We need a folding survey quadcopter that carries a laser scanner, to sell through survey-equipment dealers at about 200 a year. The user is a surveyor alone with a van: unfold, fly, fold, drive on. Dealers do the repairs, so a bent arm or leg has to be changed with hand tools and no realignment. It's a premium product and reliability comes before price, but we're a small drone builder with two fitters. We can pay for a few small tools, nothing large or hardened.

It should fly 25 minutes with the scanner, which weighs 1.25 kg, and the mount must take later payloads up to 3 kg at 2 g. Keep it under 18 kg with batteries and scanner, with lift of at least one and a half times its weight even at 3 kg of payload. Folded without tools, it must stand in a 1 m square and under 700 mm of height, and the arms must stay where they're put. Leave 120 mm under the scanner for stubble. It has to survive a 3 g landing on one end of its feet, and a shower. The pilot needs forward video and must be able to tell nose from tail.

The scanner is fixed: 72 wide, 132 long, 126 high, 12 V and 18 W. On top is a T-rail 24 wide and 9 high, 2 off centre, on a neck 12 wide and 3.5 high. One side of the rail has a notch 5 wide and 4 deep, and its rear end carries an eight-pole plug. It must go in, lock and connect in one push. Rotor vibration mustn't reach it, and our own power currents mustn't upset the compass.

## Design

## Rotors for 25 minutes

My tally gives 16.7 kg at take-off, or 164 N. Each rotor bears 41 N of that in hover, and gives 78 N at full thrust. The other load cases are 3 kg × 2 g = 59 N on the payload mount, and 272 N on one end of each skid in a 3 g landing at 18.5 kg, the mass with that payload.

Large, slow propellers save the most energy. These are about 735 mm across, with some 130 mm between neighbouring discs. At 600 mm the hover power would rise by 735/600, from 1.7 to 2.1 kW. Two packs of 22.2 V and 19 Ah hold 844 Wh, and 85% of that would then last less than 21 minutes. At 1.7 kW it lasts 25.

Hover takes 1.4 N m at 2,350 rpm, and full thrust 2.7 N m at 3,240 rpm. A bought 8010 outrunner gives 1.8 N m continuously and 2.7 at its peak, so it drives the propeller directly, without a reducer. Its two bearings carry the rotor.

At full speed a 71 g blade with its centre of mass near 150 mm pulls 0.071 × 0.15 × 339² = 1.2 kN. The blades are glass-filled nylon, moulded round an aluminium insert that houses the pivot bush. They swing back for stowing.

## Arms that fold like a pinwheel

Spread, the aircraft is about 1.6 m wide. Arms folding down from a hinge 473 mm high would put the pod noses, 435 mm out, within 40 mm of wet ground. So the arms fold sideways on upright pins, all in the same direction. Folding them in mirrored pairs would need two hands of leaf and hull casting. At 115 degrees of fold everything lies within 470 mm of the centre.

Full thrust bends the hinge by 78 N × 330 mm, about 26 N m. The milled leaves meet on faces 68 mm high, and an M6 swing bolt with a hand knob clamps them. At 1 N m on the knob the bolt pulls about 1 / (0.2 × 0.006) = 830 N. At 34 mm from the leaf's top edge that holds 28 N m. The hinge pin, on the other side of the leaf, has to pull 830 × 47 / 34 = 1,150 N against it, and the two together hold over 60. The knob's nose sits in a counterbore, so a slackened knob can't simply swing out.

To hold a folded arm, six disc springs pinch the hinge's plastic flanges with 1.3 kN. Two faces at 6 mm radius and a friction of 0.12 give about 2 N m, or 6 N at the motor.

## An arm that houses its controller

The tube is 6063, 35 × 40 × 1.5 mm. Full thrust puts only 78 × 246 / 2,580 = 7 MPa on it where it leaves the root's spigot, and about 22 at the drain hole there, of a yield of 170. Its size comes from the speed controller, 14 × 32 mm in section, which lies against the wall and is cooled by it. A round 30 mm tube would be strong enough, but its 27 mm bore wouldn't take the controller.

The cast root is bonded and screwed into the tube. Pilots and dowels between hull, leaves and root set the rotor's tilt, so a new arm needs no realignment. The pods under the motors are moulded in translucent polycarbonate and lit from inside, orange in front and green behind.

## One hull casting, four times

The hull is a 434 mm bowl with four stubs, 552 mm across them. One casting that size needs a large tool. I divide it upright into four equal quarters, investment cast in A356 with 2 mm walls. One modest wax tool then serves 800 castings a year. Milling a quarter from solid would start with a block of about 16 kg. Dowels and a screw join each seam, and a 6061 belly plate ties the floor together. The dome is formed from ABS sheet, which suits 200 a year and lets satellite signals through.

## Scanner in one push

The scanner's rail enters an aluminium shoe with a funnel mouth, and being off centre it goes in only one way round. The same push mates the plug and lets a sprung 4 mm pin drop into the 5 mm notch. A sprung ball takes up the play.

The shoe hangs from a cradle whose wings stand on four silicone dampers, above the fixed carrier. Hung below the carrier, the dampers would be in tension and a torn one could drop the scanner. Here they are compressed, and the wings can't fall through the window. Four dampers of 3 N/mm under about 1.6 kg give 14 Hz. The rotors turn at 39 Hz in hover, so about a seventh of their shake gets through, leaving damping aside.

## Legs for a landing on one end

Each skid hangs on one splayed strut, both of 6061 tube. With 272 N on the end sleeve, the 20 × 2 mm skid sees 272 × 232 / 464 = 136 MPa beside the weld. The weldment is aged afterwards, and I count on 170 MPa there. One milled beam runs from leg to leg under the belly and keeps the legs' sideways moment out of the cast floor. Its 4 mm feet are highly stressed: 66 N m over screws 44 mm apart, at 18 mm from the web, gives about 215 MPa. That is within 6061-T6, which yields at 240 or more, but it isn't generous.

A fork joins each leg to the beam, and 58 N m acts across its two tines. At 5 mm thick they would see about 450 MPa if their bolts didn't clamp them to the beam's web and make them work together. The fork's root lies 164 mm inboard of the skid, and this sideways bending, 45 N m, would add some 60 MPa. That is too much even for 7075-T6, which yields near 500. So the tines are 7 mm thick and of that alloy: unclamped, they see about 240 + 30 = 270 MPa.

## Power forward, compass aft

The packs are in series at 44.4 V, with a 125 A fuse in the link against a peak of 115 A. Sockets and fuse sit in the nose, the sockets' centres 275 mm ahead of the compass in the tail, and feed and return run side by side.

Each arm's two power leads and one signal lead pass through a 22 mm window in the hinge. About 90 mm of slack in the hull feeds the fold, and a tie and a clamping grommet take the pull. The motor's leads run inside the tube and the pod to a keyed plug. No motor cable is exposed.

## Building and repair

The quarters are dowelled and screwed, then closed by the belly plate. Legs, camera and arms follow. The deck is wired on the bench with its power board and sockets, and drops in as a unit. Tray, antenna bridge, payload mount, packs, dome and propellers come last.

To change an arm, the dealer lifts off the dome, takes out the packs, cuts one cable tie, unplugs the arm and draws the hinge pin. A leg comes off at one cross bolt.

## Check against the brief

- **Flight time:** not shown, for the hover power is an estimate. At 16.7 kg, 717 Wh at 1.7 kW last 25 minutes. Packs of 17 Ah would save 0.5 kg, but at 1.6 kW their 642 Wh would give 24 minutes, a minute short. The larger packs are 73 mm high, and their handles end 11 mm under the dome. All this leaves almost no time to spare, so the hover power at the weighed mass has to be measured, and weight is the first thing to work on.
- **Mass under 18 kg:** still open. It is 16.7 kg, only 1.3 kg under the limit by an unweighed tally, so the first aircraft has to go on the scales.
- **Lift:** met, at the motors' peak torque. 312 N is 1.7 times the weight with 3 kg of payload, where 1.5 is asked.
- **Payload of 3 kg at 2 g:** 16 N on each damper, cradle included, a squeeze of 5.5 mm; to be tested.
- **Folded size:** met, within a 940 mm circle and 606 mm high, for a 1 m square and 700 mm.
- **Arms stay put:** about 6 N at the motor, to be tested. 0.1 mm of wear costs about a seventh of the spring force, and a thicker shim restores it.
- **Clearance:** met, 152 mm under the scanner against 120.
- **3 g landing:** to be tested. With 3 kg of payload it weighs 18.5 kg, and each end takes 272 N. Skids, beam and forks are within their materials by calculation, the forks even if their bolts don't clamp. The skids have little to spare beside their welds, at 136 of 170 MPa, and so have the beam's feet, at about 215.
- **Scanner in one push:** not certain. It relies on a tapered rail end, which pushes the pin back, and on a groove for the ball. The brief gives neither, so the buyer has to confirm them; without the taper the pin needs a bevelled tip, and without the groove a spring at the dock has to take up the 0.5 mm of play that the pin leaves in its notch.
- **Vibration and compass:** to be tested in flight.
- **Shower:** to be tested. The hull has gaskets and sealant; the pods aren't sealed, and drain instead. Folded, the hinges' 22 mm windows lie open to the hull, and need a boot round the leads.
- **Forward video, nose from tail:** met, by the nose camera and the pod colours.
- **Repair:** hand tools and no realignment, met.
- **Tools:** seven (quarter, root, tub, lid, two blades, dome), none of which needs hardening for 800 parts a year. The dome's is 434 mm across, though only a form for sheet. Whether we can pay for all seven has to be quoted.
- **Cost:** not costed.

With four rotors and packs in series, one failed motor or an open pack ends the flight. That isn't settled: a parachute has to be fitted and its weight saved elsewhere, or the buyer asked whether he'll fly without one, and his answer isn't in. In any case the manual must forbid flight over people, or nearer to bystanders than the aircraft is high, for it falls onward as well as down.

design.py (build123d, millimetres) builds the pieces and their assembly, and ends with product, the parts list, where each made piece names the folder of its shop programs. Its other words: bodies: what moves as one, the first standing still; joins: how the copies of a body hold; joints: a tree, each at 0 in the pose drawn; stops: copies that meet at the end of a range; cables: drawn only; order: each copy with the way it comes from, and how far; show: about six seconds of the product at work; yearly: how many are made in a year; spec: the ratings, loads, sizes and flows of such a product; drives: what moves each axis; tools: tool points with their payload; balances: it walks, flies, swims or balances. Part 1 of 4:

FILE: design.py
"""Folding survey quadcopter with a laser scanner. The nose points to -y."""
import math
from functools import cache

from build123d import *


CUT = Mode.SUBTRACT
X, Y, Z = Vector(1, 0, 0), Vector(0, 1, 0), Vector(0, 0, 1)
FOOT = (Align.CENTER, Align.CENTER, Align.MIN)
CLEAR, SINK_D, FITTED = {3: 3.4, 4: 4.5}, 9, 4.1  # clearance holes, ISO 273 medium; the countersink for M4; the hole for an M4 bolt in shear
PITCH = {3: 0.5, 4: 0.7, 5: 0.8, 6: 1}
LEAD_IN = 0.5  # the chamfer on pilots, bores and forks
DOWEL_L, DOWEL_FIT = 8, 0.03  # every locating dowel stands half in each piece: its seat is reamed this much under size, its socket over

# ---- Body: four equal quarters; heights are above the floor
BODY_R, BODY_WALL, BELLY_Z, RIM_Z, BILGE_R = 217, 2, 390, 513, 105
RIM_IN_R, LIP_R, LIP_H, FLOOR_IN_R = 200, 212, 5, 76  # flange, locating lip and floor opening
STUB_W, STUB_H, STUB_BLEND, STUB_END = 56, 66, 40, 4
HINGE_R, HINGE_Z = 286, 473  # the leaves' mating face
LEAF_SCREWS = [(y, z) for y in (-18, 18) for z in (-20, 20)]
BOSS_D, BOSS_L = 10.5, 16
SEAM_R, SEAM_Z, SEAM_GRIP, SEAM_POCKET, SEAM_RUN, SEAM_LUG, SEAM_THREAD = 212.5, 505, 11, 11, 57, 12, 15.5
DIMPLE_Z, DIMPLE_ANGLE = 506, 13
PAD_T, PAD_W = 6, 10  # tapped pads on the floor
SEAM_DOWELS = [(6, SEAM_R, SEAM_Z), (3, 91, BELLY_Z + PAD_T / 2)]  # diameter, radius, height: a ring round the seam screw and a pin in the floor
FLOOR_ALONG, FLOOR_ASIDE = (88, 110), 22  # belly screws, along each seam and beside it
FLOOR_SCREWS = [((a + FLOOR_ASIDE) / math.sqrt(2), s * (a - FLOOR_ASIDE) / math.sqrt(2)) for a in FLOOR_ALONG for s in (-1, 1)]
CARRIER_POST_R, DECK_POST_R = 86, 104
BELLY_R, BELLY_T = 120, 2.28
GROMMETS, GROMMET_HOLE = [(-21, -66), (0, -67), (21, -66)], 12
SIDE_ANTENNA, SIDE_BEARING, SIDE_DIP = (24, 14, 6), 174, 12  # a stick-on antenna beside the right seam: its size, and its angles round the hull and down the bilge

# ---- Dome
DOME_Z, DOME_WALL = 514.5, 2.2
CROWN_R, CROWN_H, CROWN_Z = 204, 59, 526
CHANNEL_TOP, CHANNEL_SPHERE, CHANNEL_SLOPE, CHANNEL_THINNING = 576, 520, 33, 0.85
CHANNEL_HALF = [(-220, 50), (-165, 59), (-110, 65), (-55, 68), (0, 68), (55, 68), (110, 67), (165, 64), (220, 60)]  # y, half width at the foot
HUMP_Y, HUMP_TOP, HUMP_FOOT, HUMP_CAP = 148, 594, (118, 94), (82, 60)
CATCH_R, CATCH_Z, CATCH_HOLE = 184, 535, 12.2
STUB_ANTENNAS, ANTENNA_D, ANTENNA_H, ANTENNA_HOLE = (-114, -9), 27.5, 61, 30
ANTENNA_SEAL = (27.3, 39, 1)  # bore, outside and thickness of the rubber lips under the dome, which wipe the stubs
GUSSET_R, KEEPER, CATCH_TEE, CATCH_RAMP = 170, (13, 5), (12, 4), (3, 1.2)  # a gusset at each seam, its slot, the tee that turns under it, and its ramps

# ---- Arm hinge; x runs out along the arm from the mating face
LEAF_R, INNER_T, OUTER_T, COLLAR_T, COLLAR = 34, 10, 8, 3, (44, 55, 18)
PIN_Y, PIN_D, KNUCKLE_R, KNUCKLE_H, BUSH_D, BUSH_FLANGE, BUSH_LEAD = 34, 8, 8, 43, 10, 1, 0.3
THRUST_WASHER = (8.4, 15, 1.6)  # ISO 7092: one on each bush spreads the pin's pull over the whole flange
KNUCKLE_STACK = KNUCKLE_H + 2 * (BUSH_FLANGE + THRUST_WASHER[2])
LUG_RELIEF = 0.5  # the upper lug stands back from its washer, so that the thickest washers slip in; the lower lug sets the arm's height
LUG_GAP, LUG_ROOT = KNUCKLE_STACK + 0.1 + LUG_RELIEF, 22.5
PIN_STEP_D, PIN_TAIL_D, PIN_THREAD, SPRING_BORE = 12, 6, 8.5, (13, 4.5)  # the pin's step and tail, and the lower lug's bore for the friction springs
HINGE_DISC, HINGE_SQUEEZE, HINGE_SHIM = (6.2, 12.5, 0.7, 1), 0.66, 0.5  # DIN 2093 A: inside, outside, thickness, free height; three nested pairs, pressed by this much, give 1.3 kN
PIN_FLOAT = 0.8  # under the pin's head, and between its shoulder and the shim: more than the springs' squeeze, so that the pin never lands
CLOCK_D, LEAF_CLOCK_Z, ROOT_CLOCK_Z = 4, 24, 19  # the dowels that clock the leaves on stub and root
WINDOW_D, PILOT_D, PILOT_H, SEAL_D, SEAL_GROOVE = 22, 27, 2, 27, (2.8, 1.5)  # cable window, pilots, and the O-ring's mean circle and groove
ROOT_SCREWS = [(y, z) for y in (-13, 13) for z in (-15, 15)]
HEAD_BORE, INNER_BORE_DEPTH, OUTER_BORE_DEPTH, CUTTER_R = 8, 4.5, 6.5, 3.5
BOLT_X, BOLT_Y, BOLT_SPLAY, LATCH_PAD_Y, LATCH_SCREWS = -32, -40, 12, -30, (-30, -18)
LINK_L, LINK_W, LINK_H, LINK_HEEL, LINK_PIN, LINK_EYE = 30, 10, 22, 7, 5, 5.1
LINK_RECESS, LINK_RECESS_AT, LINK_RECESS_DEPTH = (18, 8, 2.5), 19, 0.8  # in its outer face: length, width and corner
BASE_T, BASE_H, BASE_ENDS, CHEEK_OUT = 4, 30, (-42, -12), 16
EAR_H, EAR_Y, SEAT_D, SEAT_AT, BOLT_SLOT = 22, -58, 13.5, 38.5, 6.6
KNOB_D, KNOB_L, NOSE_D, NOSE_L, FLUTES = 30, 36, 13, 10, 8
CAP_HOLE, CAP_DEPTH, CAP_LIP, CAP_GROOVE = 16, 22, 1, (18, 6)  # the knob's recess, and the groove that the cap's fingers snap into
STUD_AT, STUD_L, STUD_THREAD = 16, 50, 15.5

# ---- Arm; x runs along the tube from the outer leaf
DIHEDRAL, TUBE_W, TUBE_H, TUBE_WALL, TUBE_R = 4, 35, 40, 1.5, 3
ROOT_L, ROOT_SWELL, ROOT_BASE, ROOT_THREAD, SPIGOT_L, GLUE_GAP = 26, (43, 49), 15, 9, 50, 0.25
ROOT_BORE, LOOM, LOOM_GRIP = 24, [(4, 3, 3), (4, 3, -3), (3, -3, 0)], 10  # the arm's three leads (diameter, y, z) and their grommet's length
MOTOR_X, TUBE_END = 322, 346
ESC_SCREWS = [(178, -7), (178, 7), (258, -12), (258, 12)]
ESC_ENDS, ESC_T = (170, 266), 14
SPIGOT_SCREWS, SPIGOT_RIB, POD_SCREWS, RIVET_HOLE, RIVET_HEAD = (44, 64), (8, 4.8), [(-20, 6), (19, 6)], 5, 0.8  # under the arm; the speed controller slides past the rivet nuts
DRAIN_D, TUBE_DRAIN, ROOT_DRAINS = 3, ROOT_L + SPIGOT_L + 2, [(19, -8), (19, 8)]  # at the low ends of tube and root
MOTOR_PCD, DRIVER_HOLE = 30, 7.5
LEAD_X, LEAD_D, LEAD_MOUTH = -15, 3.5, (7, 14, 3)  # the motor's three 14 AWG leads leave its base side by side, from this mouth
LEAD_WINDOW, LEAD_WINDOW_X = (25, 13, 3.5), -6  # length, width and corner of the window in seat and tube: it lies under the mouth and passes the motor's plug
PHASE_SIZE, PHASE_NOSE, PHASE_PITCH, PHASE_PIN = (22, 8.5), (20, 6.5, 8), 6.5, 3.5  # an MR60 connector: its section, its keyed nose and its three contacts
PHASE_Z, PHASE_ENDS, BUNG_T, LAMP_LEAD_Z = -3, (14, 34, 50), 8, 7  # its socket stands in a foam bung in the tube's mouth
SEAT_H, SEAT_FLANGE, SEAT_BODY_D, SEAT_FLANGE_D, SEAT_SEAL = 9, 1.8, 41, 48, 1.5

# ---- Pod; origin where the motor's axis crosses the tube's
POD_WALL, POD_FILLET, TUB_TOP, TUB_FLOOR, TUB_KEEL = 2, 0.6, 16, -22.8, -34
POD_PLAN, TUB_FLARE, CHIN_R, BILGE_EDGE = ((-35.5, 23.5), (40, 23.5), (97.5, 8)), 5, 24, 4.5  # the plan is the half outline at the tub's rim
TUB_SIDE = [(-28, TUB_FLOOR), (27, TUB_FLOOR), (34, TUB_KEEL), (70, TUB_KEEL), (104, TUB_TOP + 12), (-37.5, TUB_TOP + 12)]
LID_LOW, LID_DECK, LID_LAP = 14, 26, 2.5
TAB_X, TAB_SIZE, TAB_PROUD, TAB_RISE, TAB_DROP = -10, (14, 2.2), 0.8, 9, 3  # a tab on each side of the lid's skirt
NOSE_REAR, NOSE_HIGH, NOSE_LOW, PLUG_Z, PLUG_HOLE = 47, 43, 31, 21.5, 8
POD_VENTS = [(-13, 6), (-7, 6)]
POD_DRAIN_D, POD_DRAIN_X = 5, 38  # at the keel's low end, so that no rain stands round the lamp board
LAMP_X, LAMP_Z, LAMP_SIZE, LAMP_T, LAMP_HOLES, LAMP_PLUG = 50, -25, (20, 21), 1.6, (-7, 7), -6.8  # the board's LEDs face down, and light the keel and the chin

# ---- Motor and propeller; z from the motor's mounting face
MOTOR_D, RING_Z, BELL_RIM, BELL_CONE, PROP_SEAT, PROP_PCD, PROP_PILOT = 87, (7.5, 21), 28, 34.5, 41, 23, 10
STATOR_D, STACK, SLOTS, POLES, SHAFT_D, BEARING_D, BEARING_W, BEARING_Z = 80, (9, 19), 36, 42, 15, 24, 5, (4, 19)
YOKE_D, TOOTH_W = 60, 2.6  # the stator's teeth have parallel sides
PIVOT_R, HUB_T, HUB_GAP, HUB_W, HUB_END_D, POST_Y, POST_D, POST_THREAD = 30, 3, 15, 38, 24, 15, 7, 8
HUB_STEP, HUB_STEP_X, HUB_BOSS_D = 0.8, 22, 15  # the upper plate's ends are stepped down round a boss for each pivot
SHOULDER_D, SHOULDER_L = 6, 20  # an ISO 7379 shoulder screw; its shoulder bears in both plates and ends short of the washer
PIVOT_D, PIVOT_PLAY = 10, 0.02  # a steel sleeve that the screw clamps between the plates, so that no torque reaches the blade
EYE_D, EYE_H, EYE_BORE, SLIP_T, SHIM_T = 24, 12, 12, 2, 0.2
INSERT_D, INSERT_NOSE, INSERT_PIN = 15, (8, 5), (2, 4)  # the root's moulded-in insert: its boss, place and size of its nose, and the hole for the mould's pin
TANG_L, TANG_W, TANG_Z, TANG_KEYS, TANG_KEY_D = 24, 15, (-0.5, 1.5), [(18.5, -3.5), (18.5, 3.5)], 4  # its tang, and the holes that the plastic keys through
BLADE_DISC = (10.2, 20, 0.5, 1.15)  # DIN 2093 C: inside, outside, thickness, free height; pressed by 0.35 of its 0.65
BLADE = [  # from the pivot: x, leading edge y and z, trailing edge y and z, thickness
    (2, 11.3, 0, -11.3, 0, 11.6), (16, 13.5, 0.8, -15.5, -1, 9.5), (24, 14.7, 2, -23.5, -4.5, 7.2), (34, 16, 5, -35, -11.5, 5.5), (60, 19, 7.5, -48, -17.5, 4.3), (92, 19, 7, -49, -16, 4.1),
    (140, 17, 5.5, -42, -9.5, 3.8), (200, 14, 3, -35, -6.5, 3.3), (260, 12, 3, -27, -3, 2.8), (306, 10, 2.5, -22, -2, 2.4),
    (318, 8, 2, -24, -3, 2.2), (327, -2, -2, -29, -8, 2), (336, -22, -12, -32, -14.5, 1.8)]
BLADE_LAND = 1

# ---- Landing gear; distances run up the strut from the skid
TRACK, SKID_L, SKID_D, STRUT_D, SPLAY = 620, 560, 20, 18, 28
SKID_WALL, STRUT_WALL = 2, 3  # equally strong at their welded tee, which is aged to 170 MPa and then bears 320 N on an end sleeve, 3.5 g with 3 kg of payload
SLEEVE_D, SLEEVE_BORE, SLEEVE_L, SLEEVES = 48, 19, 50, (-241, -82, 82, 241)
STRUT_L, COUPLING, COUPLING_D, COUPLING_FLATS, FLATS_FROM, CROSS_BOLT = 291, (271, 315), 26, 24, 298, 304
COUPLING_STOP, STRUT_PIN = (15, 2), (4, 24, 282)  # bore and length of the shoulder that the strut stops on; diameter, length and place of its spring pin
SOCKET_D, SOCKET_TOP, FORK_FROM, FORK_BOLTS, FORK_FLATS = 24, 392, 349, (362, 383), 22  # tines 7 thick, which bear a 3 g landing even unclamped
WEB_T, WEB_R, BRACKET_T, BRACKET_X, BRACKET_W = 8, 9, 4, (81, 128), 56
BEAM_H, BEAM_KNEE, BEAM_WINDOW, BEAM_PITCH = 32, 100, (52, 22, 7), 58  # the web runs on from leg to leg, and keeps their moment out of the hull

# ---- Payload mount
CARRIER_T, CARRIER_DROP, CARRIER_HALF, CARRIER_ENDS, CARRIER_WINDOW, BEND_R = 2.28, 40, 98, (-104, 90), (84, 104), 2.5
EAR_AT, EAR_W, EAR_L, WHIP_ANGLE, WHIP_AT, SMA_HOLE = -80, 24, 36, 37, 26, 6.5
MOUNT_W, MOUNT_H, MOUNT_ENDS, MOUNT_T, MOUNT_RIB, MOUNT_WALL, CAMERA_SCREWS = 60, 18, (-162, -80), 2.5, 3, 4, (-20, 20)  # the camera's bracket
CAMERA_Z, CAMERA_SIZE, LAMP_PITCH, HEADLAMP_D = 378, (114, 38, 46), 68, 21
VIDEO_Y, VIDEO_SIZE = -80, (96, 48, 32)
DAMPERS, DAMPER_SIZE = [(x, y) for x in (-76, 76) for y in (-78, 78)], 15
CRADLE_T, CRADLE_HALF, CRADLE_L, CRADLE_NOTCH, POST_ROOM = 1.9, 36, 92, (24, 14), 15  # the notch clears the legs' beam, and the holes the carrier's posts
SCANNER_SIZE, SCANNER_Z, SCANNER_FRONT = (72, 132, 126), 152, -70
RAIL_SIDES, RAIL_H, NECK_W, NECK_H, RAIL_PLAY, RAIL_RAMP, RAIL_NOSE = (-10, 14), 9, 12, 3.5, 0.15, 9, 2  # the scanner's T-rail, wider on one side so that it enters one way round
FUNNEL, FUNNEL_ANGLE, BALL_Y, BALL_OUT = 1.5, 30, -5, 0.5  # the shoe's lead-in, and the sprung ball that holds the rail down on its lips
BALL_BODY, BALL_D, BALL_STROKE = (10, 19), 6, 2  # the rail pushes the ball in by 1.5, where it gives 35 N
GROOVE_DEPTH, GROOVE_ANGLE, GROOVE_AHEAD = 1.5, 30, 0.7  # a vee across the rail, ahead of the ball, which bears on its rear flank and draws the scanner against the dock
BALL_DROP = GROOVE_DEPTH + BALL_D / 2 - (BALL_D / 2 + GROOVE_AHEAD * math.sin(math.radians(GROOVE_ANGLE))) / math.cos(math.radians(GROOVE_ANGLE))
RAIL_NOTCH = (5, 4)  # width and depth of a notch through the rail's whole height: the plunger's 4 mm pin finds it with 0.5 to spare on each side
SHOE_W, SHOE_H, SHOE_ENDS, SHOE_SCREWS = 51, 18, (-58, 28), [(x, y) for x in (-18.5, 18.5) for y in (-30, 20)]
PLUNGER_Y, DOCK_L, DOCK_SCREWS, CABLE_HOLE = -5, 18, (-11, 11), 8
DOCK_PLUG, DOCK_PITCH = (10, 7, 4.6), 2  # the plug on the rail's end, and the pitch of its eight contacts

# ---- Under the dome
# The deck's first mode is at 149 Hz and the loaded tray's at 132; on their posts the packs sway at about 95, and the bridge at 97. The rotors beat 30 to 45 times a second in flight, and their blades 60 to 90.
BOARD_SIZE, BOARD_R, BOARD_T, BOARD_HOLES, BOARD_HOLE, BOARD_POST = 120, 4, 2, 45, 3.2, 25
ARM_PADS, ARM_WIRE, ARM_HEADER, PACK_PADS, PACK_WIRE = (54, 9), 2.8, 74, (10, -42), 4.4
REGULATOR_PLUGS, CONTROL_PLUG, PAYLOAD_PLUG, TAP_PLUG = (46, 11), (-49, 0), (46, 0), (-35, -18)
DECK_HALF, DECK_T, POST_L, TRAY_T, BRIDGE_T, MAST_L = 135, 2.28, 30, 4.76, 2.28, 80
POST_AT, POST_ACROSS = DECK_POST_R / math.sqrt(2), 10  # the posts' x and y, and their width across flats
DECK_CORE, DECK_WINDOW, PLATE_R = 80, [(-8, 34), (8, 34), (34, 64), (-34, 64)], 3.5  # half the square between the posts, its two windows, and the plates' corners
DECK_SHELVES = [(270, 140, 122), (270, 160, 66), (90, 100, 56), (180, 120, 30), (0, 127, 62)]  # bearing, reach and width: for the packs' sockets, the main fuse, the receiver, the bus hub and the regulators
MODULES = {  # place, size
    "radio": ((0, -76), (64, 56, 22)), "receiver": ((0, 92), (56, 44, 18)), "hub": ((-100, 0), (40, 54, 14)), "regulator": ((105, 23), (44, 26, 12))}
MODULE_INSET, CONTROLLER_SIZE, CONTROLLER_PAD = 8, (90, 46, 22), (86, 38, 3)
DECK_HOLES, DECK_HOLE_D = [(64, -30), (64, 30), (-62, -8), (-48, -90), (48, -90)], 16  # each with a grommet
PACK_X, PACK_SIZE, STRAP_Y, STRAP_W, STRAP_T, PACK_PAD = 58, (76, 190, 73), 48, 20, 1.5, (70, 20, 1)  # each pack lies on two pads, right over the posts
PACK_STOPS = [(x, y) for x in (-PACK_X, PACK_X) for y in (-100, 100)]
TRAY_BEAM, TRAY_RAIL, TRAY_EAR, STRAP_NOTCH, PACK_LOOP = 20, 7, 14, 2, (20, 72, 20)
SOCKET_X, SOCKET_Y, SOCKET_BODY, SOCKET_SCREWS, POLE_X, PLUG_H = 28, -127, (32, 15), (-21, 21), 7.5, 40  # in the nose, with the fuse, as far as can be from the compass
SOCKET_POSTS = [(x, -FLOOR_ALONG[1]) for x in (-FLOOR_ASIDE, FLOOR_ASIDE)]  # they stand on two of the camera bracket's screws, and bear the push of the plugs
MAST_X, BRIDGE_W, COMPASS_SCREWS = 12, 34, (-10, 10)
MAST_PLACES = [(x, y) for y in (-POST_AT, 104) for x in (-MAST_X, MAST_X)]  # in pairs, so that the bridge doesn't sway
FUSE_Y, FUSE_SIZE = -152, (62, 24, 22)
ARM_SOCKET, ARM_PLUG, ARM_NOSE, ARM_SOCKET_SCREWS = (18, 28, 12), (18, 16, 9), (9, 14, 7), (-10.5, 10.5)  # under the deck's edge, one for each arm
LATCH_Y, LATCH_T, LATCH_H, LATCH_TIP, LATCH_BARB = 10, 1.1, 4, -6, (2, 0.6)  # the plug's two latches
TIE_R, TIE_W, TIE_EAR, TIE_WAIST = 165, 3.6, 14, 12  # an ear of the deck, to which the arm's loom is tied

# ---- Heights that follow
UNDER_Z = BELLY_Z - BELLY_T
DECK_Z = BELLY_Z + PAD_T + POST_L
BOARD_Z = DECK_Z - BOARD_POST - BOARD_T
TRAY_Z = DECK_Z + DECK_T + POST_L
PACK_Z = TRAY_Z + TRAY_T + PACK_PAD[2]
BRIDGE_Z = TRAY_Z + TRAY_T + MAST_L
CARRIER_Z = UNDER_Z - CARRIER_DROP - CARRIER_T
RAIL_Z = SCANNER_Z + SCANNER_SIZE[2]
SHOE_Z = RAIL_Z + 0.5
CRADLE_Z = SHOE_Z + SHOE_H
CRADLE_H = CARRIER_Z + CARRIER_T + DAMPER_SIZE - CRADLE_Z
PLUNGER_Z = RAIL_Z + NECK_H + RAIL_H / 2
STUB_R = HINGE_R - INNER_T
EYE_Z = PROP_SEAT + HUB_T + SLIP_T + EYE_H / 2

# ---- Travel of what is set by hand, in degrees, and the knob's in turns
FOLD, BOLT_SWING, BLADE_LEAD, BLADE_LAG, KNOB_TURNS = 129, 67.5, 119.4, 103.2, 6

ARMS = {"front left": (315, -1, 88, (-4, 3)), "front right": (225, 1, 84, (4, -7)), "rear right": (135, -1, 83, (1, -1)), "rear left": (45, 1, 88, (4, -3))}


# ================================================================ Features used throughout

def peg(d, start, way, length, mode=Mode.ADD):
    """A cylinder from start along way, added to the piece being built."""
    add(Solid.make_cylinder(d / 2, length, Plane(origin=start, z_dir=way)), mode=mode)


def hole(d, start, way, length):
    peg(d, start, way, length, CUT)


def tapped(d, start, way, length):
    """A blind thread, and the tapping hole three pitches deeper."""
    hole(d, start, way, length)
    hole(d - PITCH[d], start, way, length + 3 * PITCH[d])


def reamed(d, start, way):
    """A blind hole for half a dowel, and the drilled hole under it."""
    hole(d, start, way, DOWEL_L / 2 + 0.5)
    r, deep = round(d - 0.2, 1) / 2, DOWEL_L / 2 + 1
    add(Plane(origin=start, z_dir=way) * lathe([(0, 0), (r, 0), (r, deep), (0, deep + r * math.tan(math.radians(20)))]), mode=CUT)


def countersunk(length):
    """The hole for an ISO 10642 M4 screw, down from z = 0."""
    return lathe([(0, 0), (SINK_D / 2, 0), (CLEAR[4] / 2, (CLEAR[4] - SINK_D) / 2), (CLEAR[4] / 2, -length), (0, -length)])


def mouth(d, start, way, size=LEAD_IN):
    """The lead-in of a bore."""
    add(Solid.make_cone(d / 2 + size, d / 2, size, Plane(origin=start, z_dir=way)), mode=CUT)


def pilot(start, way):
    """A spigot that centres a hinge leaf, 0.06 under its bore."""
    r = PILOT_D / 2 - 0.03
    add(Plane(origin=start, z_dir=way) * lathe([(0, 0), (r, 0), (r, PILOT_H - LEAD_IN), (r - LEAD_IN, PILOT_H), (0, PILOT_H)]))


def slab(xs, ys, zs, mode=Mode.ADD):
    """A box between the given limits, added to the piece being built."""
    (x0, x1), (y0, y1), (z0, z1) = sorted(xs), sorted(ys), sorted(zs)
    add(Solid.make_box(x1 - x0, y1 - y0, z1 - z0, Plane((x0, y0, z0))), mode=mode)


def both(half):
    return -half, half


def on_circle(d, count=4, first=45):
    return [(d / 2 * math.cos(a), d / 2 * math.sin(a)) for a in (math.radians(first + 360 * k / count) for k in range(count))]


def lathe(points):
    """The solid of revolution about z of an outline of (radius, z)."""
    with BuildPart() as part:
        with BuildSketch(Plane.XZ):
            with BuildLine():
                Polyline(*points, close=True)
            make_face()
        revolve(axis=Axis.Z)
    return part.part


def ring(bore, outside, z0, z1):
    return lathe([(bore / 2, z0), (outside / 2, z0), (outside / 2, z1), (bore / 2, z1)])


def outline(points, radius=0, inset=0):
    """A polygon, drawn in by inset, with its corners rounded."""
    with BuildSketch() as sketch:
        with BuildLine():
            Polyline(*points, close=True)
        make_face()
        if inset:
            offset(amount=-inset, kind=Kind.INTERSECTION)
        if radius:
            fillet(sketch.vertices(), radius)
    return sketch.sketch


def hexagon(across, z0, z1):
    with BuildPart() as part:
        with BuildSketch(Plane.XY.offset(z0)):
            RegularPolygon(across / 2, 6, major_radius=False)
        extrude(amount=z1 - z0)
    return part.part


def eased(rows, places):
    """The rows at the given places, on curves that pass through them without overshooting."""
    rates = [[(v - u) / (b[0] - a[0]) for u, v in zip(a, b)] for a, b in zip(rows, rows[1:])]
    slopes = [rates[0], *([2 * p * q / (p + q) if p * q > 0 else 0 for p, q in zip(a, b)] for a, b in zip(rates, rates[1:])), rates[-1]]
    out = []
    for x in places:
        k = max(i for i in range(len(rows) - 1) if rows[i][0] <= x)
        h = rows[k + 1][0] - rows[k][0]
        t = (x - rows[k][0]) / h
        out.append((x, *((1 + 2 * t) * (1 - t) ** 2 * a + t * (1 - t) ** 2 * h * p + t * t * (3 - 2 * t) * b + t * t * (t - 1) * h * q
                         for a, b, p, q in list(zip(rows[k], rows[k + 1], slopes[k], slopes[k + 1]))[1:])))
    return out


# ================================================================ Body

def sector(z0, z1, stock=0, reach=500):
    """The quarter of space that one casting takes, with stock on both seams."""
    with BuildPart() as part:
        with BuildSketch(Plane.XY.offset(z0)), Locations((-stock * math.sqrt(2), 0)):
            add(outline([(0, 0), (reach, -reach), (reach, reach)]))
        extrude(amount=z1 - z0)
    return part.part


def bowl(wall):
    """The bowl with one stub blended into it, drawn in by wall, and still higher than the rim."""
    flat, tall = BODY_R - BILGE_R, RIM_Z + 60
    with BuildPart() as part:
        with BuildSketch(Plane.XZ.rotated((0, 0, -60))):
            with BuildLine():
                bilge = RadiusArc((flat, BELLY_Z + wall), (BODY_R - wall, BELLY_Z + BILGE_R), wall - BILGE_R)
                Polyline(bilge @ 1, (BODY_R - wall, tall), (0, tall), (0, BELLY_Z + wall), bilge @ 0)
            make_face()
        revolve(axis=Axis.Z, revolution_arc=120)
        with BuildSketch(Plane.YZ.offset(BODY_R - 60)):
            with Locations((0, HINGE_Z)):
                Ellipse(STUB_H / 2 - wall, STUB_W / 2 - wall, rotation=90)
        extrude(amount=STUB_R - BODY_R + 60 - (STUB_END if wall else 0))
        fillet([e for e in part.edges() if e.geom_type == GeomType.BSPLINE and e.center().X < BODY_R + 1], STUB_BLEND + wall)
    return part.part


@cache
def quarter_outside(stock=0):
    with BuildPart() as part:
        add(bowl(0))
        for y, z in LEAF_SCREWS:
            peg(BOSS_D, (BODY_R - 30, y, HINGE_Z + z), X, STUB_R - BODY_R + 30)
        slab((BODY_R - 10, STUB_R), (LATCH_PAD_Y, -10), (HINGE_Z - BASE_H / 2, HINGE_Z + BASE_H / 2))
        slab((0, 400), both(400), (RIM_Z, 700), CUT)
        add(lathe([(0, RIM_Z), (LIP_R + 0.5, RIM_Z), (LIP_R, RIM_Z + 0.5), (LIP_R, RIM_Z + LIP_H - LEAD_IN), (LIP_R - LEAD_IN, RIM_Z + LIP_H), (0, RIM_Z + LIP_H)]))
        add(sector(0, 700, stock), mode=Mode.INTERSECT)
    return part.part


@cache
def quarter_room():
    """What the core leaves hollow. Every pad and boss runs out along the stub, the way that the core is drawn."""
    with BuildPart() as part:
        add(bowl(BODY_WALL))
        slab((0, 400), both(400), (RIM_Z - BODY_WALL, 700), CUT)
        for y, z in LEAF_SCREWS:
            hole(BOSS_D - 1.5, (STUB_R - BOSS_L, y, HINGE_Z + z), X, BOSS_L)
        slab((HINGE_R + LATCH_SCREWS[0] - 6, STUB_R), (LATCH_PAD_Y - 5, LATCH_PAD_Y + 7), (HINGE_Z - 4, HINGE_Z + 4), CUT)
        for x, y in [*FLOOR_SCREWS[:2], *((0, y) for _, y in FLOOR_SCREWS[2:]), (CARRIER_POST_R, 0)]:  # the outer two begin at the seams, for the dowels
            slab((x - PAD_W / 2, BODY_R), (y - PAD_W / 2, y + PAD_W / 2), (BELLY_Z, BELLY_Z + PAD_T), CUT)
        for turn in both(45):
            add(Rot(0, 0, turn) * Solid.make_box(20, 200, 20, Plane((BODY_R - SEAM_LUG, -100, SEAM_Z - 6.5))), mode=CUT)
        peg(2 * FLOOR_IN_R, (0, 0, BELLY_Z - 1), Z, 10)
        peg(2 * RIM_IN_R, (0, 0, RIM_Z - 4), Z, 5)
        for side in both(1):
            slab((0, BODY_R), (side * GUSSET_R / math.sqrt(2), side * BODY_R), (RIM_Z - BODY_WALL, RIM_Z), CUT)
        add(lathe([(0, RIM_Z), (LIP_R - BODY_WALL - 0.8, RIM_Z), (LIP_R - BODY_WALL, RIM_Z + 0.8), (LIP_R - BODY_WALL, RIM_Z + LIP_H + 1), (0, RIM_Z + LIP_H + 1)]))
        peg(PILOT_D - 2, (STUB_R - 10, 0, HINGE_Z), X, 11)
    return part.part


def seam_point(side, along=0):
    """The seam screw's axis at the seam on that side, moved along the anticlockwise tangent."""
    return Vector(SEAM_R, along, SEAM_Z).rotate(Axis.Z, 45 * side)


def seam_dowels(side):
    """Diameter, mouth and way of each dowel's hole in the seam on that side: seats on side 1, sockets on side -1."""
    return [(d - side * DOWEL_FIT, Vector(r, 0, z).rotate(Axis.Z, 45 * side), (Y * -side).rotate(Axis.Z, 45 * side)) for d, r, z in SEAM_DOWELS]


def dimples():
    return [(Vector(BODY_R + 1, 0, DIMPLE_Z).rotate(Axis.Z, a), -X.rotate(Axis.Z, a)) for a in both(DIMPLE_ANGLE)]


@cache
def make_body_quarter():
    with BuildPart() as part:
        add(quarter_outside())
        add(quarter_room(), mode=CUT)
        hole(PILOT_D, (STUB_R, 0, HINGE_Z), -X, STUB_END + 1)
        mouth(PILOT_D, (STUB_R, 0, HINGE_Z), -X)
        hole(CLOCK_D + DOWEL_FIT, (STUB_R, 0, HINGE_Z + LEAF_CLOCK_Z), -X, STUB_END + 1)
        for y, z in LEAF_SCREWS:
            hole(4, (STUB_R, y, HINGE_Z + z), -X, BOSS_L + 0.5)
        for x in LATCH_SCREWS:
            hole(4, (HINGE_R + x, LATCH_PAD_Y - 1, HINGE_Z), Y, 10)
        for x, y in [*FLOOR_SCREWS, (CARRIER_POST_R, 0), (DECK_POST_R, 0)]:
            hole(4, (x, y, BELLY_Z - 1), Z, PAD_T + 2)
        with Locations(Plane(origin=seam_point(-1, SEAM_GRIP), z_dir=Y.rotate(Axis.Z, -45))):
            add(lathe([(0, -0.3 * SEAM_POCKET), (SEAM_POCKET / 2, 0), (SEAM_POCKET / 2, SEAM_RUN), (0, SEAM_RUN)]), mode=CUT)
            add(countersunk(SEAM_GRIP + 1), mode=CUT)
        tapped(4, seam_point(1), -Y.rotate(Axis.Z, 45), SEAM_THREAD)
        for d, start, way in seam_dowels(1) + seam_dowels(-1):
            reamed(d, start, way)
        for start, way in dimples():  # vents for the barometer, each behind a porous plug
            hole(3, start - way * 12, way, 18)
        with BuildSketch(Plane.XY.offset(RIM_Z)), PolarLocations(CATCH_R, 2, -45, 180):  # half a keeper slot in each seam
            SlotOverall(*KEEPER)
        extrude(amount=-BODY_WALL, mode=CUT)
    return part.part


def make_vent_plug():
    return lathe([(0, 0), (1.48, 0), (1.48, -1.6), (0, -1.6)])


def on_bilge(bearing, dip, above=0):
    """A place on the hull's round bilge: z points out of it, and x down along it."""
    return Rot(0, 0, bearing) * Pos(BODY_R - BILGE_R, 0, BELLY_Z + BILGE_R) * Rot(0, 90 + dip, 0) * Pos(0, 0, BILGE_R + above)


def make_side_antenna():
    """Its adhesive pad takes the hull's curve."""
    l, w, h = SIDE_ANTENNA
    with BuildPart() as part:
        with BuildSketch(Plane.XY.offset(-2)):
            RectangleRounded(l, w, 4)
        extrude(amount=h + 2)
        fillet(part.faces().sort_by(Axis.Z)[-1].edges(), 2)
        hole(2 * BILGE_R, (0, -w, -BILGE_R), Y, 2 * w)
    return part.part


def belly_screws():
    return [tuple(Vector(x, y).rotate(Axis.Z, a))[:2] for a, *_ in ARMS.values() for x, y in FLOOR_SCREWS]


@cache
def make_belly_plate():
    """It shuts the hull: its rim is bedded in sealant, and its grommets are sealed round their leads. The power board loses 1 W in hover and the avionics 15, which the hull sheds in the rotors' wash."""
    with BuildPart() as part:
        with BuildSketch():
            Circle(BELLY_R)
            with Locations(*belly_screws(), *on_circle(2 * CARRIER_POST_R), *on_circle(2 * DECK_POST_R)):
                Circle(CLEAR[4] / 2, mode=CUT)
            with Locations(*GROMMETS):
                Circle(GROMMET_HOLE / 2, mode=CUT)
        extrude(amount=BELLY_T)
    return part.part


# ================================================================ Dome

def channel(wall):
    """What the sunk strip takes off the crown: a trough with sloping sides, down to a flatter sphere."""
    rise, centre = math.tan(math.radians(CHANNEL_SLOPE)), CHANNEL_TOP - CHANNEL_SPHERE
    with BuildPart() as part:
        for y, half in CHANNEL_HALF:
            foot = centre + math.sqrt(CHANNEL_SPHERE ** 2 - half ** 2 - y ** 2) - wall * math.hypot(1, rise)
            with BuildSketch(Plane.XZ.offset(-y)):
                add(outline([(-half + 8 / rise, foot - 8), (half - 8 / rise, foot - 8), (half + 40 / rise, foot + 40), (-half - 40 / rise, foot + 40)]))
        loft()
        with Locations((0, 0, centre)):
            Sphere(CHANNEL_SPHERE - CHANNEL_THINNING * wall, rotation=(90, 0, 0), mode=CUT)
        slab(both(300), both(300), (0, CROWN_Z + 7 - wall), CUT)
    return part.part


def hump(wall):
    side = 0.8 * wall  # the sheet thins here
    with BuildPart() as part:
        for z, (w, l), r in ((CROWN_Z + 8, HUMP_FOOT, 36), (HUMP_TOP - wall, HUMP_CAP, 24)):
            with BuildSketch(Plane.XY.offset(z)), Locations((0, HUMP_Y)):
                RectangleRounded(w - 2 * side, l - 2 * side, r - side)
        loft()
        fillet(part.faces().sort_by(Axis.Z)[-1].edges(), 9 - wall)
    return part.part


def catch_pocket(wall):
    with BuildPart() as part:
        for z, grown in ((CATCH_Z - wall, wall * 0.8), (CATCH_Z + 40, wall + 15)):
            with BuildSketch(Plane.XY.offset(z)), Locations((CATCH_R + 22, 0)):
                RectangleRounded(80 + 2 * grown, 40 + 2 * grown, 17 + grown)
        loft()
        fillet(part.faces().sort_by(Axis.Z)[0].edges(), 3 + wall)
    return part.part


@cache
def dome_body(wall):
    """The dome as a solid, drawn in by wall: a beaded rim, the crown, the sunk strip, the compass hump and the pockets for the catches."""
    r, bead, ledge, shoulder = BODY_R - wall, BODY_R - 6.5 - wall, DOME_Z + 9.5 - wall, CROWN_Z + 5.5 - wall
    with BuildPart() as part:
        with BuildSketch(Plane.XZ):
            with BuildLine():
                skirt = Polyline((0, DOME_Z - 2 * wall), (r, DOME_Z - 2 * wall), (r - 0.5, ledge - 4.5 + wall))
                first = RadiusArc(skirt @ 1, (r - 5 + wall, ledge), wall - 4.6)
                step = Polyline(first @ 1, (bead, ledge), (bead - 0.3, shoulder - 4.5 + wall))
                second = RadiusArc(step @ 1, (bead - 4.8 + wall, shoulder), wall - 4.6)
                Polyline(second @ 1, (0, shoulder), skirt @ 0)
            make_face()
            with BuildSketch(mode=Mode.PRIVATE) as crown:
                with Locations((0, CROWN_Z)):
                    Ellipse(CROWN_R - wall, CROWN_H - 1.1 * wall)  # the sheet stays thickest here
                with Locations((0, CROWN_Z + 1)):
                    Rectangle(BODY_R, BODY_R, align=Align.MIN, mode=Mode.INTERSECT)
            add(crown.sketch)
        revolve(axis=Axis.Z)
        add(channel(wall), mode=CUT)
        add(hump(wall))
        with PolarLocations(0, 2):
            add(catch_pocket(wall), mode=CUT)
        crown = [e for f in part.faces().filter_by(GeomType.REVOLUTION) for e in f.edges()]
        fillet([e for e in crown if e.bounding_box().size.Y < 70 and abs(e.center().X) > 130 and e.geom_type != GeomType.ELLIPSE], 4 - wall)
    return part.part


@cache
def make_dome():
    with BuildPart() as part:
        add(dome_body(0))
        add(dome_body(DOME_WALL), mode=CUT)
        for y in STUB_ANTENNAS:
            hole(ANTENNA_HOLE, (0, y, CATCH_Z), Z, 60)
        for x in both(CATCH_R):
            hole(CATCH_HOLE, (x, 0, CATCH_Z + 1), -Z, 5)
    return part.part


def make_dome_gasket():
    return ring(2 * LIP_R + 1, 2 * BODY_R, 0, 2.4)


def seal_lean(y):
    """How far the dome slopes at a stub antenna, in radians."""
    return math.asin(y / (CHANNEL_SPHERE - DOME_WALL - ANTENNA_SEAL[2] / 2))


def lip_seal(lean):
    """Its bore is drawn out along the slope, so that it wipes the upright stub equally all round."""
    bore, outside, thick = ANTENNA_SEAL
    with BuildPart() as part:
        with BuildSketch():
            Circle(outside / 2)
            if lean:
                SlotOverall(round(bore / math.cos(lean) + thick * abs(math.tan(lean)), 1), bore, rotation=90, mode=CUT)
            else:
                Circle(bore / 2, mode=CUT)
        extrude(amount=thick)
    return part.part


def make_antenna_seal():
    return lip_seal(0)


def make_front_antenna_seal():
    return lip_seal(seal_lean(STUB_ANTENNAS[0]))


def snap_in(head, d, bore, panel, length):
    """A bought plastic fitting: its head, and four fingers with a barb behind the panel."""
    with BuildPart() as part:
        add(lathe([*head, (d / 2 - 0.05, 0), (d / 2 - 0.05, -panel), (d / 2 + 0.35, -panel - 0.1), (d / 2 - 0.3, -length), (bore / 2, -length), (bore / 2, 0)]))
        with Locations((0, 0, -length)), PolarLocations(0, 2, 45, 180):
            Box(d + 2, 1.2, length - 0.5, align=FOOT, mode=CUT)
    return part.part


def make_catch_housing():
    return snap_in([(4.05, 0), (4.05, 2), (9, 2), (10, 1), (10, 0)], CATCH_HOLE, 10, DOME_WALL + 0.1, 9)


def make_catch_wing():
    under = RIM_Z - BODY_WALL - CATCH_Z
    with BuildPart() as part:
        add(lathe([(0, 6), (7.5, 6), (7.5, 2), (4, 2), (4, under + 3), (CATCH_TEE[1] / 2, under + 3), (CATCH_TEE[1] / 2, under), (0, under)]))
        with BuildSketch(Plane.XY.offset(under)):
            SlotOverall(*CATCH_TEE, rotation=90)
        extrude(amount=-3)
        (run, fall), half = CATCH_RAMP, CATCH_TEE[1] / 2
        for turn in (0, 180):  # the ramps lead as the catch shuts, and draw the dome down on its gasket
            with BuildSketch(Plane.XZ.offset(-half).rotated((0, 0, turn))) as ramp:
                add(outline([(half - run, under), (half, under - fall), (half, under)]))
            extrude(ramp.sketch, amount=CATCH_TEE[0], dir=Y.rotate(Axis.Z, turn), mode=CUT)
        with BuildSketch(Plane.YZ):
            add(outline([(-9, 5), (9, 5), (15, 9), (15, 16), (-15, 16), (-15, 9)], 2))
        extrude(amount=3, both=True)
    return part.part


# ================================================================ Arm hinge and latch

BOLT = Pos(BOLT_X, BOLT_Y, 0) * Rot(0, 0, -BOLT_SPLAY)  # the swing bolt's axes
SLOT_END = BOLT_Y + BOLT_X * math.tan(math.radians(BOLT_SPLAY)) + 3.1


@cache
def make_inner_leaf():
    with BuildPart() as part:
        with BuildSketch(Plane.YZ.offset(-INNER_T)):
            Circle(LEAF_R)
            Rectangle(PIN_Y, KNUCKLE_H, align=(Align.MIN, Align.CENTER))
            with Locations(*((LUG_ROOT + 10, z) for z in both(KNUCKLE_H / 2 + 10))):  # room for the bushes' flanges and their washers
                RectangleRounded(20, 20, CUTTER_R, mode=CUT)
        extrude(amount=INNER_T)
        with BuildSketch(Plane.XY):
            with Locations(((KNUCKLE_R - INNER_T) / 2, PIN_Y)):
                SlotCenterToCenter(INNER_T - KNUCKLE_R, 2 * KNUCKLE_R)
        extrude(amount=KNUCKLE_H / 2, both=True)
        pilot((-INNER_T, 0, 0), -X)
        hole(WINDOW_D, (1, 0, 0), -X, 20)
        mouth(WINDOW_D, (0, 0, 0), -X)
        mouth(WINDOW_D, (-INNER_T - PILOT_H, 0, 0), X)
        reamed(CLOCK_D - DOWEL_FIT, (-INNER_T, 0, LEAF_CLOCK_Z), X)
        add(Rot(0, 90, 0) * ring(SEAL_D - SEAL_GROOVE[0], SEAL_D + SEAL_GROOVE[0], -SEAL_GROOVE[1], 0), mode=CUT)
        for y, z in LEAF_SCREWS:
            hole(CLEAR[4], (0, y, z), -X, INNER_T)
            hole(HEAD_BORE, (0, y, z), -X, INNER_BORE_DEPTH)
        hole(BUSH_D, (0, PIN_Y, -KNUCKLE_H), Z, 2 * KNUCKLE_H)
        for side in both(1):
            mouth(BUSH_D, (0, PIN_Y, side * KNUCKLE_H / 2), Z * -side, BUSH_LEAD)
    return part.part


@cache
def make_outer_leaf():
    with BuildPart() as part:
        with BuildSketch(Plane.YZ) as face:
            Circle(LEAF_R)
            Rectangle(PIN_Y, 2 * LEAF_R, align=(Align.MIN, Align.CENTER))
            with Locations((EAR_Y / 2, 0)):
                RectangleRounded(-EAR_Y, EAR_H, 4)
            fillet([v for v in face.vertices() if abs(math.hypot(v.X, v.Y) - LEAF_R) < 0.01 and abs(abs(v.Y) - EAR_H / 2) < 0.01], CUTTER_R)
        extrude(amount=OUTER_T)
        peg(2 * KNUCKLE_R, (0, PIN_Y, -LEAF_R), Z, 2 * LEAF_R)
        with BuildSketch(Plane.YZ.offset(OUTER_T)):
            RectangleRounded(*COLLAR)
        extrude(amount=COLLAR_T)
        pilot((OUTER_T + COLLAR_T, 0, 0), X)
        with BuildSketch(Plane.YZ):
            with Locations((LUG_ROOT + 20, LUG_RELIEF / 2)):
                RectangleRounded(40, LUG_GAP, CUTTER_R)
            with Locations((SLOT_END - 15, 0)):
                SlotOverall(30, BOLT_SLOT)
            Circle(WINDOW_D / 2)
        extrude(amount=20, both=True, mode=CUT)
        with Locations(BOLT):
            hole(SEAT_D, (SEAT_AT, 0, 0), X, 10)
        for y, z in ROOT_SCREWS:
            hole(CLEAR[4], (0, y, z), X, OUTER_T + COLLAR_T)
            hole(HEAD_BORE, (0, y, z), X, OUTER_BORE_DEPTH)
        mouth(WINDOW_D, (0, 0, 0), X)
        mouth(WINDOW_D, (OUTER_T + COLLAR_T + PILOT_H, 0, 0), -X)
        reamed(CLOCK_D - DOWEL_FIT, (OUTER_T + COLLAR_T, 0, ROOT_CLOCK_Z), -X)
        hole(PIN_D, (0, PIN_Y, 0), -Z, LEAF_R)
        hole(SPRING_BORE[0], (0, PIN_Y, -LEAF_R), Z, SPRING_BORE[1])
        hole(PIN_STEP_D, (0, PIN_Y, 0), Z, LEAF_R)
        mouth(PIN_STEP_D, (0, PIN_Y, LEAF_R), -Z)
    return part.part


# A friction hinge, so that a folded arm stays where it is put: the springs draw the pin down, and the bushes' flanges are pinched by their washers, between its step and the lower lug.
# 1.3 kN is 15 MPa on the ring of each flange that the knuckle backs, and holds 2 N m, which is 6 N at the motor; 0.1 of wear takes 14% of it. Heights are from the top of the upper lug.
PIN_R, PIN_STEP_R, PIN_TAIL_R = (d / 2 - 0.01 for d in (PIN_D, PIN_STEP_D, PIN_TAIL_D))
PIN_STEP, SPRING_FLOOR = KNUCKLE_STACK / 2 - LEAF_R, SPRING_BORE[1] - 2 * LEAF_R
DISC_PAIR, PIN_SHOULDER = HINGE_DISC[2] + HINGE_DISC[3], SPRING_FLOOR + PIN_FLOAT
PIN_END = SPRING_FLOOR - HINGE_SHIM - 3 * DISC_PAIR + HINGE_SQUEEZE
PIN_PROFILE = [(0, PIN_FLOAT + 1.5), (6.5, PIN_FLOAT + 1.5), (7, PIN_FLOAT + 1), (7, PIN_FLOAT), (PIN_STEP_R, PIN_FLOAT), (PIN_STEP_R, PIN_STEP + 0.3), (PIN_STEP_R - 0.3, PIN_STEP), (PIN_R, PIN_STEP),
               (PIN_R, PIN_SHOULDER + LEAD_IN), (PIN_R - LEAD_IN, PIN_SHOULDER), (PIN_TAIL_R, PIN_SHOULDER), (PIN_TAIL_R, PIN_END), (0, PIN_END)]


@cache
def make_hinge_pin():
    with BuildPart() as part:
        add(lathe(PIN_PROFILE))
        tapped(4, (0, 0, PIN_END), Z, PIN_THREAD)
    return part.part


DOWEL_SEAT, DOWEL_AT = LINK_PIN - DOWEL_FIT, (BOLT_X, BASE_H / 2, LATCH_PAD_Y - BOLT_Y)


@cache
def make_latch_base():
    """z stands out from the stub's pad, and y is upright on the aircraft."""
    with BuildPart() as part:
        slab(BASE_ENDS, both(BASE_H / 2), (0, BASE_T))
        slab((BASE_ENDS[0], BOLT_X + 8), both(BASE_H / 2), (0, CHEEK_OUT))
        fillet(part.edges().filter_by(Axis.Z).group_by(Axis.X)[0] + part.edges().filter_by(Axis.Z).group_by(Axis.X)[-1], 2)
        slab(BASE_ENDS, both(LINK_H / 2 + 0.1), (BASE_T, CHEEK_OUT), CUT)
        for x in LATCH_SCREWS:
            add(Pos(x, 0, BASE_T) * countersunk(BASE_T), mode=CUT)
        hole(DOWEL_SEAT, DOWEL_AT, -Y, BASE_H)
        mouth(DOWEL_SEAT, DOWEL_AT, -Y)
    return part.part


@cache
def make_latch_link():
    """The swing bolt's eye. Its heel meets the base when it has swung clear."""
    with BuildPart() as part:
        with BuildSketch():
            Circle(LINK_W / 2)
            add(outline([(0, LINK_W / 2), (-4.6, 1.9), (-LINK_HEEL, -LINK_W / 2), (LINK_L, -LINK_W / 2), (LINK_L, LINK_W / 2)]))
            Circle(LINK_EYE / 2, mode=CUT)
        extrude(amount=LINK_H / 2, both=True)
        with BuildSketch(Plane.XZ.offset(LINK_W / 2)), Locations((LINK_RECESS_AT, 0)):
            RectangleRounded(*LINK_RECESS)
        extrude(amount=-LINK_RECESS_DEPTH, mode=CUT)
        tapped(6, (LINK_L, 0, 0), -X, STUD_THREAD)
    return part.part


KNOB_PROFILE = [(3, 0), (NOSE_D / 2 - 0.5, 0), (NOSE_D / 2, 0.5), (NOSE_D / 2, NOSE_L - 2), (KNOB_D / 2 - 2, NOSE_L), (KNOB_D / 2, NOSE_L + 2), (KNOB_D / 2, KNOB_L - 3),
                (KNOB_D / 2 - 3, KNOB_L), (CAP_HOLE / 2, KNOB_L), (CAP_HOLE / 2, KNOB_L - CAP_DEPTH), (3, KNOB_L - CAP_DEPTH)]
FLUTE_D, FLUTE_PCD = 12.7, KNOB_D + 10.3

@cache
def make_latch_knob():
    with BuildPart() as part:
        add(lathe(KNOB_PROFILE))
        hole(CAP_GROOVE[0], (0, 0, KNOB_L - CAP_LIP), -Z, CAP_GROOVE[1])
        for x, y in on_circle(FLUTE_PCD, FLUTES, 0):
            hole(FLUTE_D, (x, y, 0), Z, KNOB_L)
    return part.part


def make_knob_cap():
    """A nylon hole plug: a domed head, and six fingers with a long ramp."""
    shank, barb = CAP_HOLE / 2 - 0.05, CAP_HOLE / 2 + 0.36
    with BuildPart() as part:
        with BuildSketch(Plane.XZ):
            with BuildLine():
                crown = RadiusArc((0, 1.6), (10, 0.6), 50.5)
                Polyline(crown @ 1, (10, 0), (shank, 0), (shank, -0.4), (barb, -3.8), (shank - 0.5, -9), (shank - 1.14, -9), (shank - 1.14, 0), (0, 0), crown @ 0)
            make_face()
        revolve(axis=Axis.Z)
        with Locations((0, 0, -9)), PolarLocations(CAP_HOLE / 2, 6):
            Box(8, 1.76, 8.2, align=FOOT, mode=CUT)
    return part.part


# ================================================================ Arm

LEVEL = Rot(0, DIHEDRAL, 0)  # the hinge's axes, seen from the arm
SPIGOT = (TUBE_W - 2 * (TUBE_WALL + GLUE_GAP), TUBE_H - 2 * (TUBE_WALL + GLUE_GAP))


@cache
def root_outside(stock=0):
    with BuildPart() as part:
        for x, size in ((-4, ROOT_SWELL), (ROOT_L, (TUBE_W - 1, TUBE_H - 0.6))):
            with BuildSketch(Plane.YZ.offset(x)):
                Ellipse(size[0] / 2, size[1] / 2)
        loft()
        with BuildSketch(Plane.YZ.offset(-4)):
            RectangleRounded(TUBE_W, TUBE_H, TUBE_R)
        extrude(amount=ROOT_L + 4)
        with BuildSketch(Plane.YZ.offset(ROOT_L)):
            RectangleRounded(SPIGOT[0] + 2 * stock, SPIGOT[1] + 2 * stock, TUBE_R - TUBE_WALL + stock)
        extrude(amount=SPIGOT_L)
        chamfer(part.faces().sort_by(Axis.X)[-1].edges(), LEAD_IN)
        add(LEVEL * Solid.make_box(20, 80, 80, Plane((-20 - stock, -40, -40))), mode=CUT)
    return part.part


@cache
def root_room():
    with BuildPart() as part:
        with BuildSketch(Plane.YZ.offset(ROOT_BASE)) as section:
            RectangleRounded(SPIGOT[0] - 3.6, SPIGOT[1] - 3.6, 3)
            with Locations((0, -SPIGOT[1] / 2)):  # a rib for the two screws
                RectangleRounded(SPIGOT_RIB[0], 2 * SPIGOT_RIB[1], 1.5, mode=CUT)
            fillet([v for v in section.vertices() if abs(abs(v.X) - SPIGOT_RIB[0] / 2) < 0.01 and v.Y < 2 - SPIGOT[1] / 2], 1.2)
        extrude(amount=ROOT_L + SPIGOT_L - ROOT_BASE + 1)
        fillet(part.faces().sort_by(Axis.X)[0].edges(), 1)
        peg(ROOT_BORE, (-6, 0, 0), X, ROOT_BASE + 7)
    return part.part


@cache
def make_arm_root():
    with BuildPart() as part:
        add(root_outside())
        add(root_room(), mode=CUT)
        with Locations(LEVEL):
            hole(PILOT_D, (0, 0, 0), X, PILOT_H + 1)
            mouth(PILOT_D, (0, 0, 0), X)
            for y, z in ROOT_SCREWS:
                tapped(4, (0, y, z), X, ROOT_THREAD)
            reamed(CLOCK_D + DOWEL_FIT, (0, 0, ROOT_CLOCK_Z), X)
        for x, y in ROOT_DRAINS:
            hole(DRAIN_D, (x, y, -TUBE_H / 2 - 2), Z, 7)
        for x in SPIGOT_SCREWS:
            hole(3, (x, 0, -TUBE_H / 2), Z, 8)
    return part.part


def make_loom_grommet():
    """Grips the arm's leads behind the hinge, so that folding pulls on no solder joint, and seals the tube. It is slit to each hole, and comes off them."""
    with BuildPart() as part:
        peg(ROOT_BORE + 1.2, (ROOT_BASE, 0, 0), -X, LOOM_GRIP)
        chamfer(part.edges().filter_by(GeomType.CIRCLE), 1)
        for d, y, z in LOOM:
            hole(d, (ROOT_BASE, y, z), -X, LOOM_GRIP)
    return part.part


def tube_holes():
    """Each hole through one wall of the arm tube: diameter, mouth, way."""
    low, high = -TUBE_H / 2, TUBE_H / 2
    return [*((CLEAR[3], (x, -TUBE_W / 2, z), Y) for x, z in ESC_SCREWS), *((CLEAR[3], (x, 0, low), Z) for x in SPIGOT_SCREWS),
            (DRAIN_D, (TUBE_DRAIN, 0, low), Z), *((RIVET_HOLE, (MOTOR_X + x, y, low), Z) for x, y in POD_SCREWS),
            *((d, (MOTOR_X + x, y, z), way) for x, y in on_circle(MOTOR_PCD) for d, z, way in ((CLEAR[4], high, -Z), (DRIVER_HOLE, low, Z)))]


def lead_window(grown=0):
    """In the motor's x and y."""
    length, width, r = LEAD_WINDOW
    with BuildSketch() as window, Locations((LEAD_WINDOW_X, 0)):
        RectangleRounded(length + 2 * grown, width + 2 * grown, r + grown)
    return window.sketch


@cache
def make_arm_tube():
    with BuildPart() as part:
        with BuildSketch(Plane.YZ.offset(ROOT_L)):
            RectangleRounded(TUBE_W, TUBE_H, TUBE_R)
            RectangleRounded(TUBE_W - 2 * TUBE_WALL, TUBE_H - 2 * TUBE_WALL, TUBE_R - TUBE_WALL, mode=CUT)
        extrude(amount=TUBE_END - ROOT_L)
        for d, start, way in tube_holes():
            hole(d, start, way, TUBE_R)
        extrude(Pos(MOTOR_X, 0, TUBE_H / 2) * lead_window(), amount=TUBE_R, dir=-Z, mode=CUT)
    return part.part


SEAT_PROFILE = [(0, 0), (SEAT_BODY_D / 2 - 0.5, 0), (SEAT_BODY_D / 2, 0.5), (SEAT_BODY_D / 2, SEAT_H - SEAT_FLANGE), (SEAT_FLANGE_D / 2, SEAT_H - SEAT_FLANGE),
                (SEAT_FLANGE_D / 2, SEAT_H - 0.4), (SEAT_FLANGE_D / 2 - 0.4, SEAT_H), (0, SEAT_H)]


@cache
def make_motor_seat():
    with BuildPart() as part:
        add(lathe(SEAT_PROFILE))
        for x, y in on_circle(MOTOR_PCD):
            hole(CLEAR[4], (x, y, 0), Z, SEAT_H)
        extrude(lead_window(), amount=SEAT_H, dir=Z, mode=CUT)
    return part.part


# ================================================================ Pod

def creases(solid):
    """The edges at which two faces meet at an angle."""
    pairs = [(e, [f.normal_at(e @ 0.5) for f in solid.faces() if e in f.edges()]) for e in solid.edges()]
    return [e for e, normals in pairs if len(normals) == 2 and normals[0].get_angle(normals[1]) > 20]


def boat(corners, inset, radius):
    return outline([*((x, -y) for x, y in corners), *corners[::-1]], radius, inset)


@cache
def tub_body(wall):
    """A boat hull: flared sides, a stepped keel, a raked chin and round bilges."""
    with BuildPart() as part:
        with BuildSketch(Plane.XY.offset(TUB_TOP)):
            add(boat(POD_PLAN, wall, 0))
        extrude(amount=TUB_KEEL - TUB_TOP - 2, taper=TUB_FLARE)
        with BuildSketch(Plane.XZ) as side:
            add(outline(TUB_SIDE, inset=wall))
            fillet(side.vertices().group_by(Axis.Y)[0].sort_by(Axis.X)[-1], CHIN_R - wall)
        extrude(amount=30, both=True, mode=Mode.INTERSECT)
        under = [f for f in part.faces() if f.normal_at().Z < -0.3]
        fillet([e for f in under for e in f.edges() if e.bounding_box().size.X > 1.5], BILGE_EDGE - wall)
    return part.part


def tube_notch(z0, z1):
    """Where the arm tube passes a pod's end wall, with draft from z0 to z1."""
    with BuildPart() as part:
        with BuildSketch(Plane.YZ.offset(-45)):
            half = TUBE_W / 2 + 0.15
            add(outline([(-half, z0), (half, z0), (half + 0.02 * abs(z1 - z0), z1), (-half - 0.02 * abs(z1 - z0), z1)]))
        extrude(amount=22)
    return part.part


@cache
def tub_room():
    with BuildPart() as part:
        add(tub_body(POD_WALL))
        add(tube_notch(-TUBE_H / 2, TUB_TOP))
        for x, y in POD_SCREWS:
            peg(CLEAR[3], (x, y, TUB_FLOOR), Z, POD_WALL + 1)
        peg(POD_DRAIN_D, (POD_DRAIN_X, 0, TUB_KEEL), Z, POD_WALL + 1)
        for y in LAMP_HOLES:
            with Locations((LAMP_X, y, TUB_KEEL + 1)):
                Cone(2.6, 2.4, LAMP_Z - TUB_KEEL - 1, align=FOOT, mode=CUT)
            peg(1.75, (LAMP_X, y, LAMP_Z - 6), Z, 6)
    return part.part


@cache
def make_pod_tub():
    with BuildPart() as part:
        add(tub_body(0))
        add(tub_room(), mode=CUT)
        for x, z in POD_VENTS:
            hole(3, (x, -30, z), Y, 60)
    return part.part


@cache
def lid_body(wall):
    """A skirt that laps the tub, a deck under the motor, and a faceted nose."""
    with BuildPart() as part:
        for z, inset in ((LID_LOW, 0), (LID_DECK - wall, 0.3)):
            with BuildSketch(Plane.XY.offset(z)):
                add(boat(POD_PLAN, wall + inset - LID_LAP, 3 - wall))
        loft()
        fillet(part.faces().sort_by(Axis.Z)[-1].edges(), POD_FILLET)
        with BuildPart(mode=Mode.PRIVATE) as nose:
            for z, corners in ((LID_DECK - wall - 1, ((NOSE_REAR, 22), (99.5, 8.3))), (NOSE_HIGH + 1, ((NOSE_REAR + 4, 12), (98, 4)))):
                with BuildSketch(Plane.XY.offset(z)):
                    add(boat(corners, wall, 0))
            loft()
            fillet([e for e in nose.edges() if e.bounding_box().size.Z > 1], 3 - wall)
            with BuildSketch(Plane.XZ):
                add(outline([(40, 0), (110, 0), (110, NOSE_LOW - 3), (64, NOSE_HIGH - 1), (40, NOSE_HIGH + 1)], inset=wall))
            extrude(amount=30, both=True, mode=Mode.INTERSECT)
            fillet([e for e in creases(nose.part) if e.bounding_box().min.Z > LID_DECK], POD_FILLET)
        add(nose.part)
    return part.part


@cache
def lid_room():
    with BuildPart() as part:
        add(lid_body(POD_WALL))
        add(tube_notch(TUBE_H / 2, LID_LOW))
        with Locations((0, 0, TUBE_H / 2)):  # a collar that stands on the tube, round the motor seat
            Cone(SEAT_BODY_D / 2 + 1.45, SEAT_BODY_D / 2 + 1.55, LID_DECK - TUBE_H / 2, align=FOOT, mode=CUT)
            Cone(SEAT_BODY_D / 2 + 0.25, SEAT_BODY_D / 2 + 0.1, LID_DECK - TUBE_H / 2, align=FOOT)
    return part.part


@cache
def lid_tabs():
    """They reach down over the tub's sides."""
    with BuildPart() as part:
        for amount in (TAB_RISE, -TAB_DROP):
            with BuildSketch(Plane.XY.offset(LID_LOW)), Locations(*((TAB_X, y) for y in both(POD_PLAN[0][1] + LID_LAP + TAB_PROUD - TAB_SIZE[1] / 2))):
                RectangleRounded(*TAB_SIZE, 0.8)
            extrude(amount=abs(amount), dir=Z * amount, taper=2)
    return part.part


@cache
def make_pod_lid():
    with BuildPart() as part:
        add(lid_body(0))
        add(lid_tabs())
        add(lid_room(), mode=CUT)
        hole(PLUG_HOLE, (105, 0, PLUG_Z), -X, 12)
    return part.part
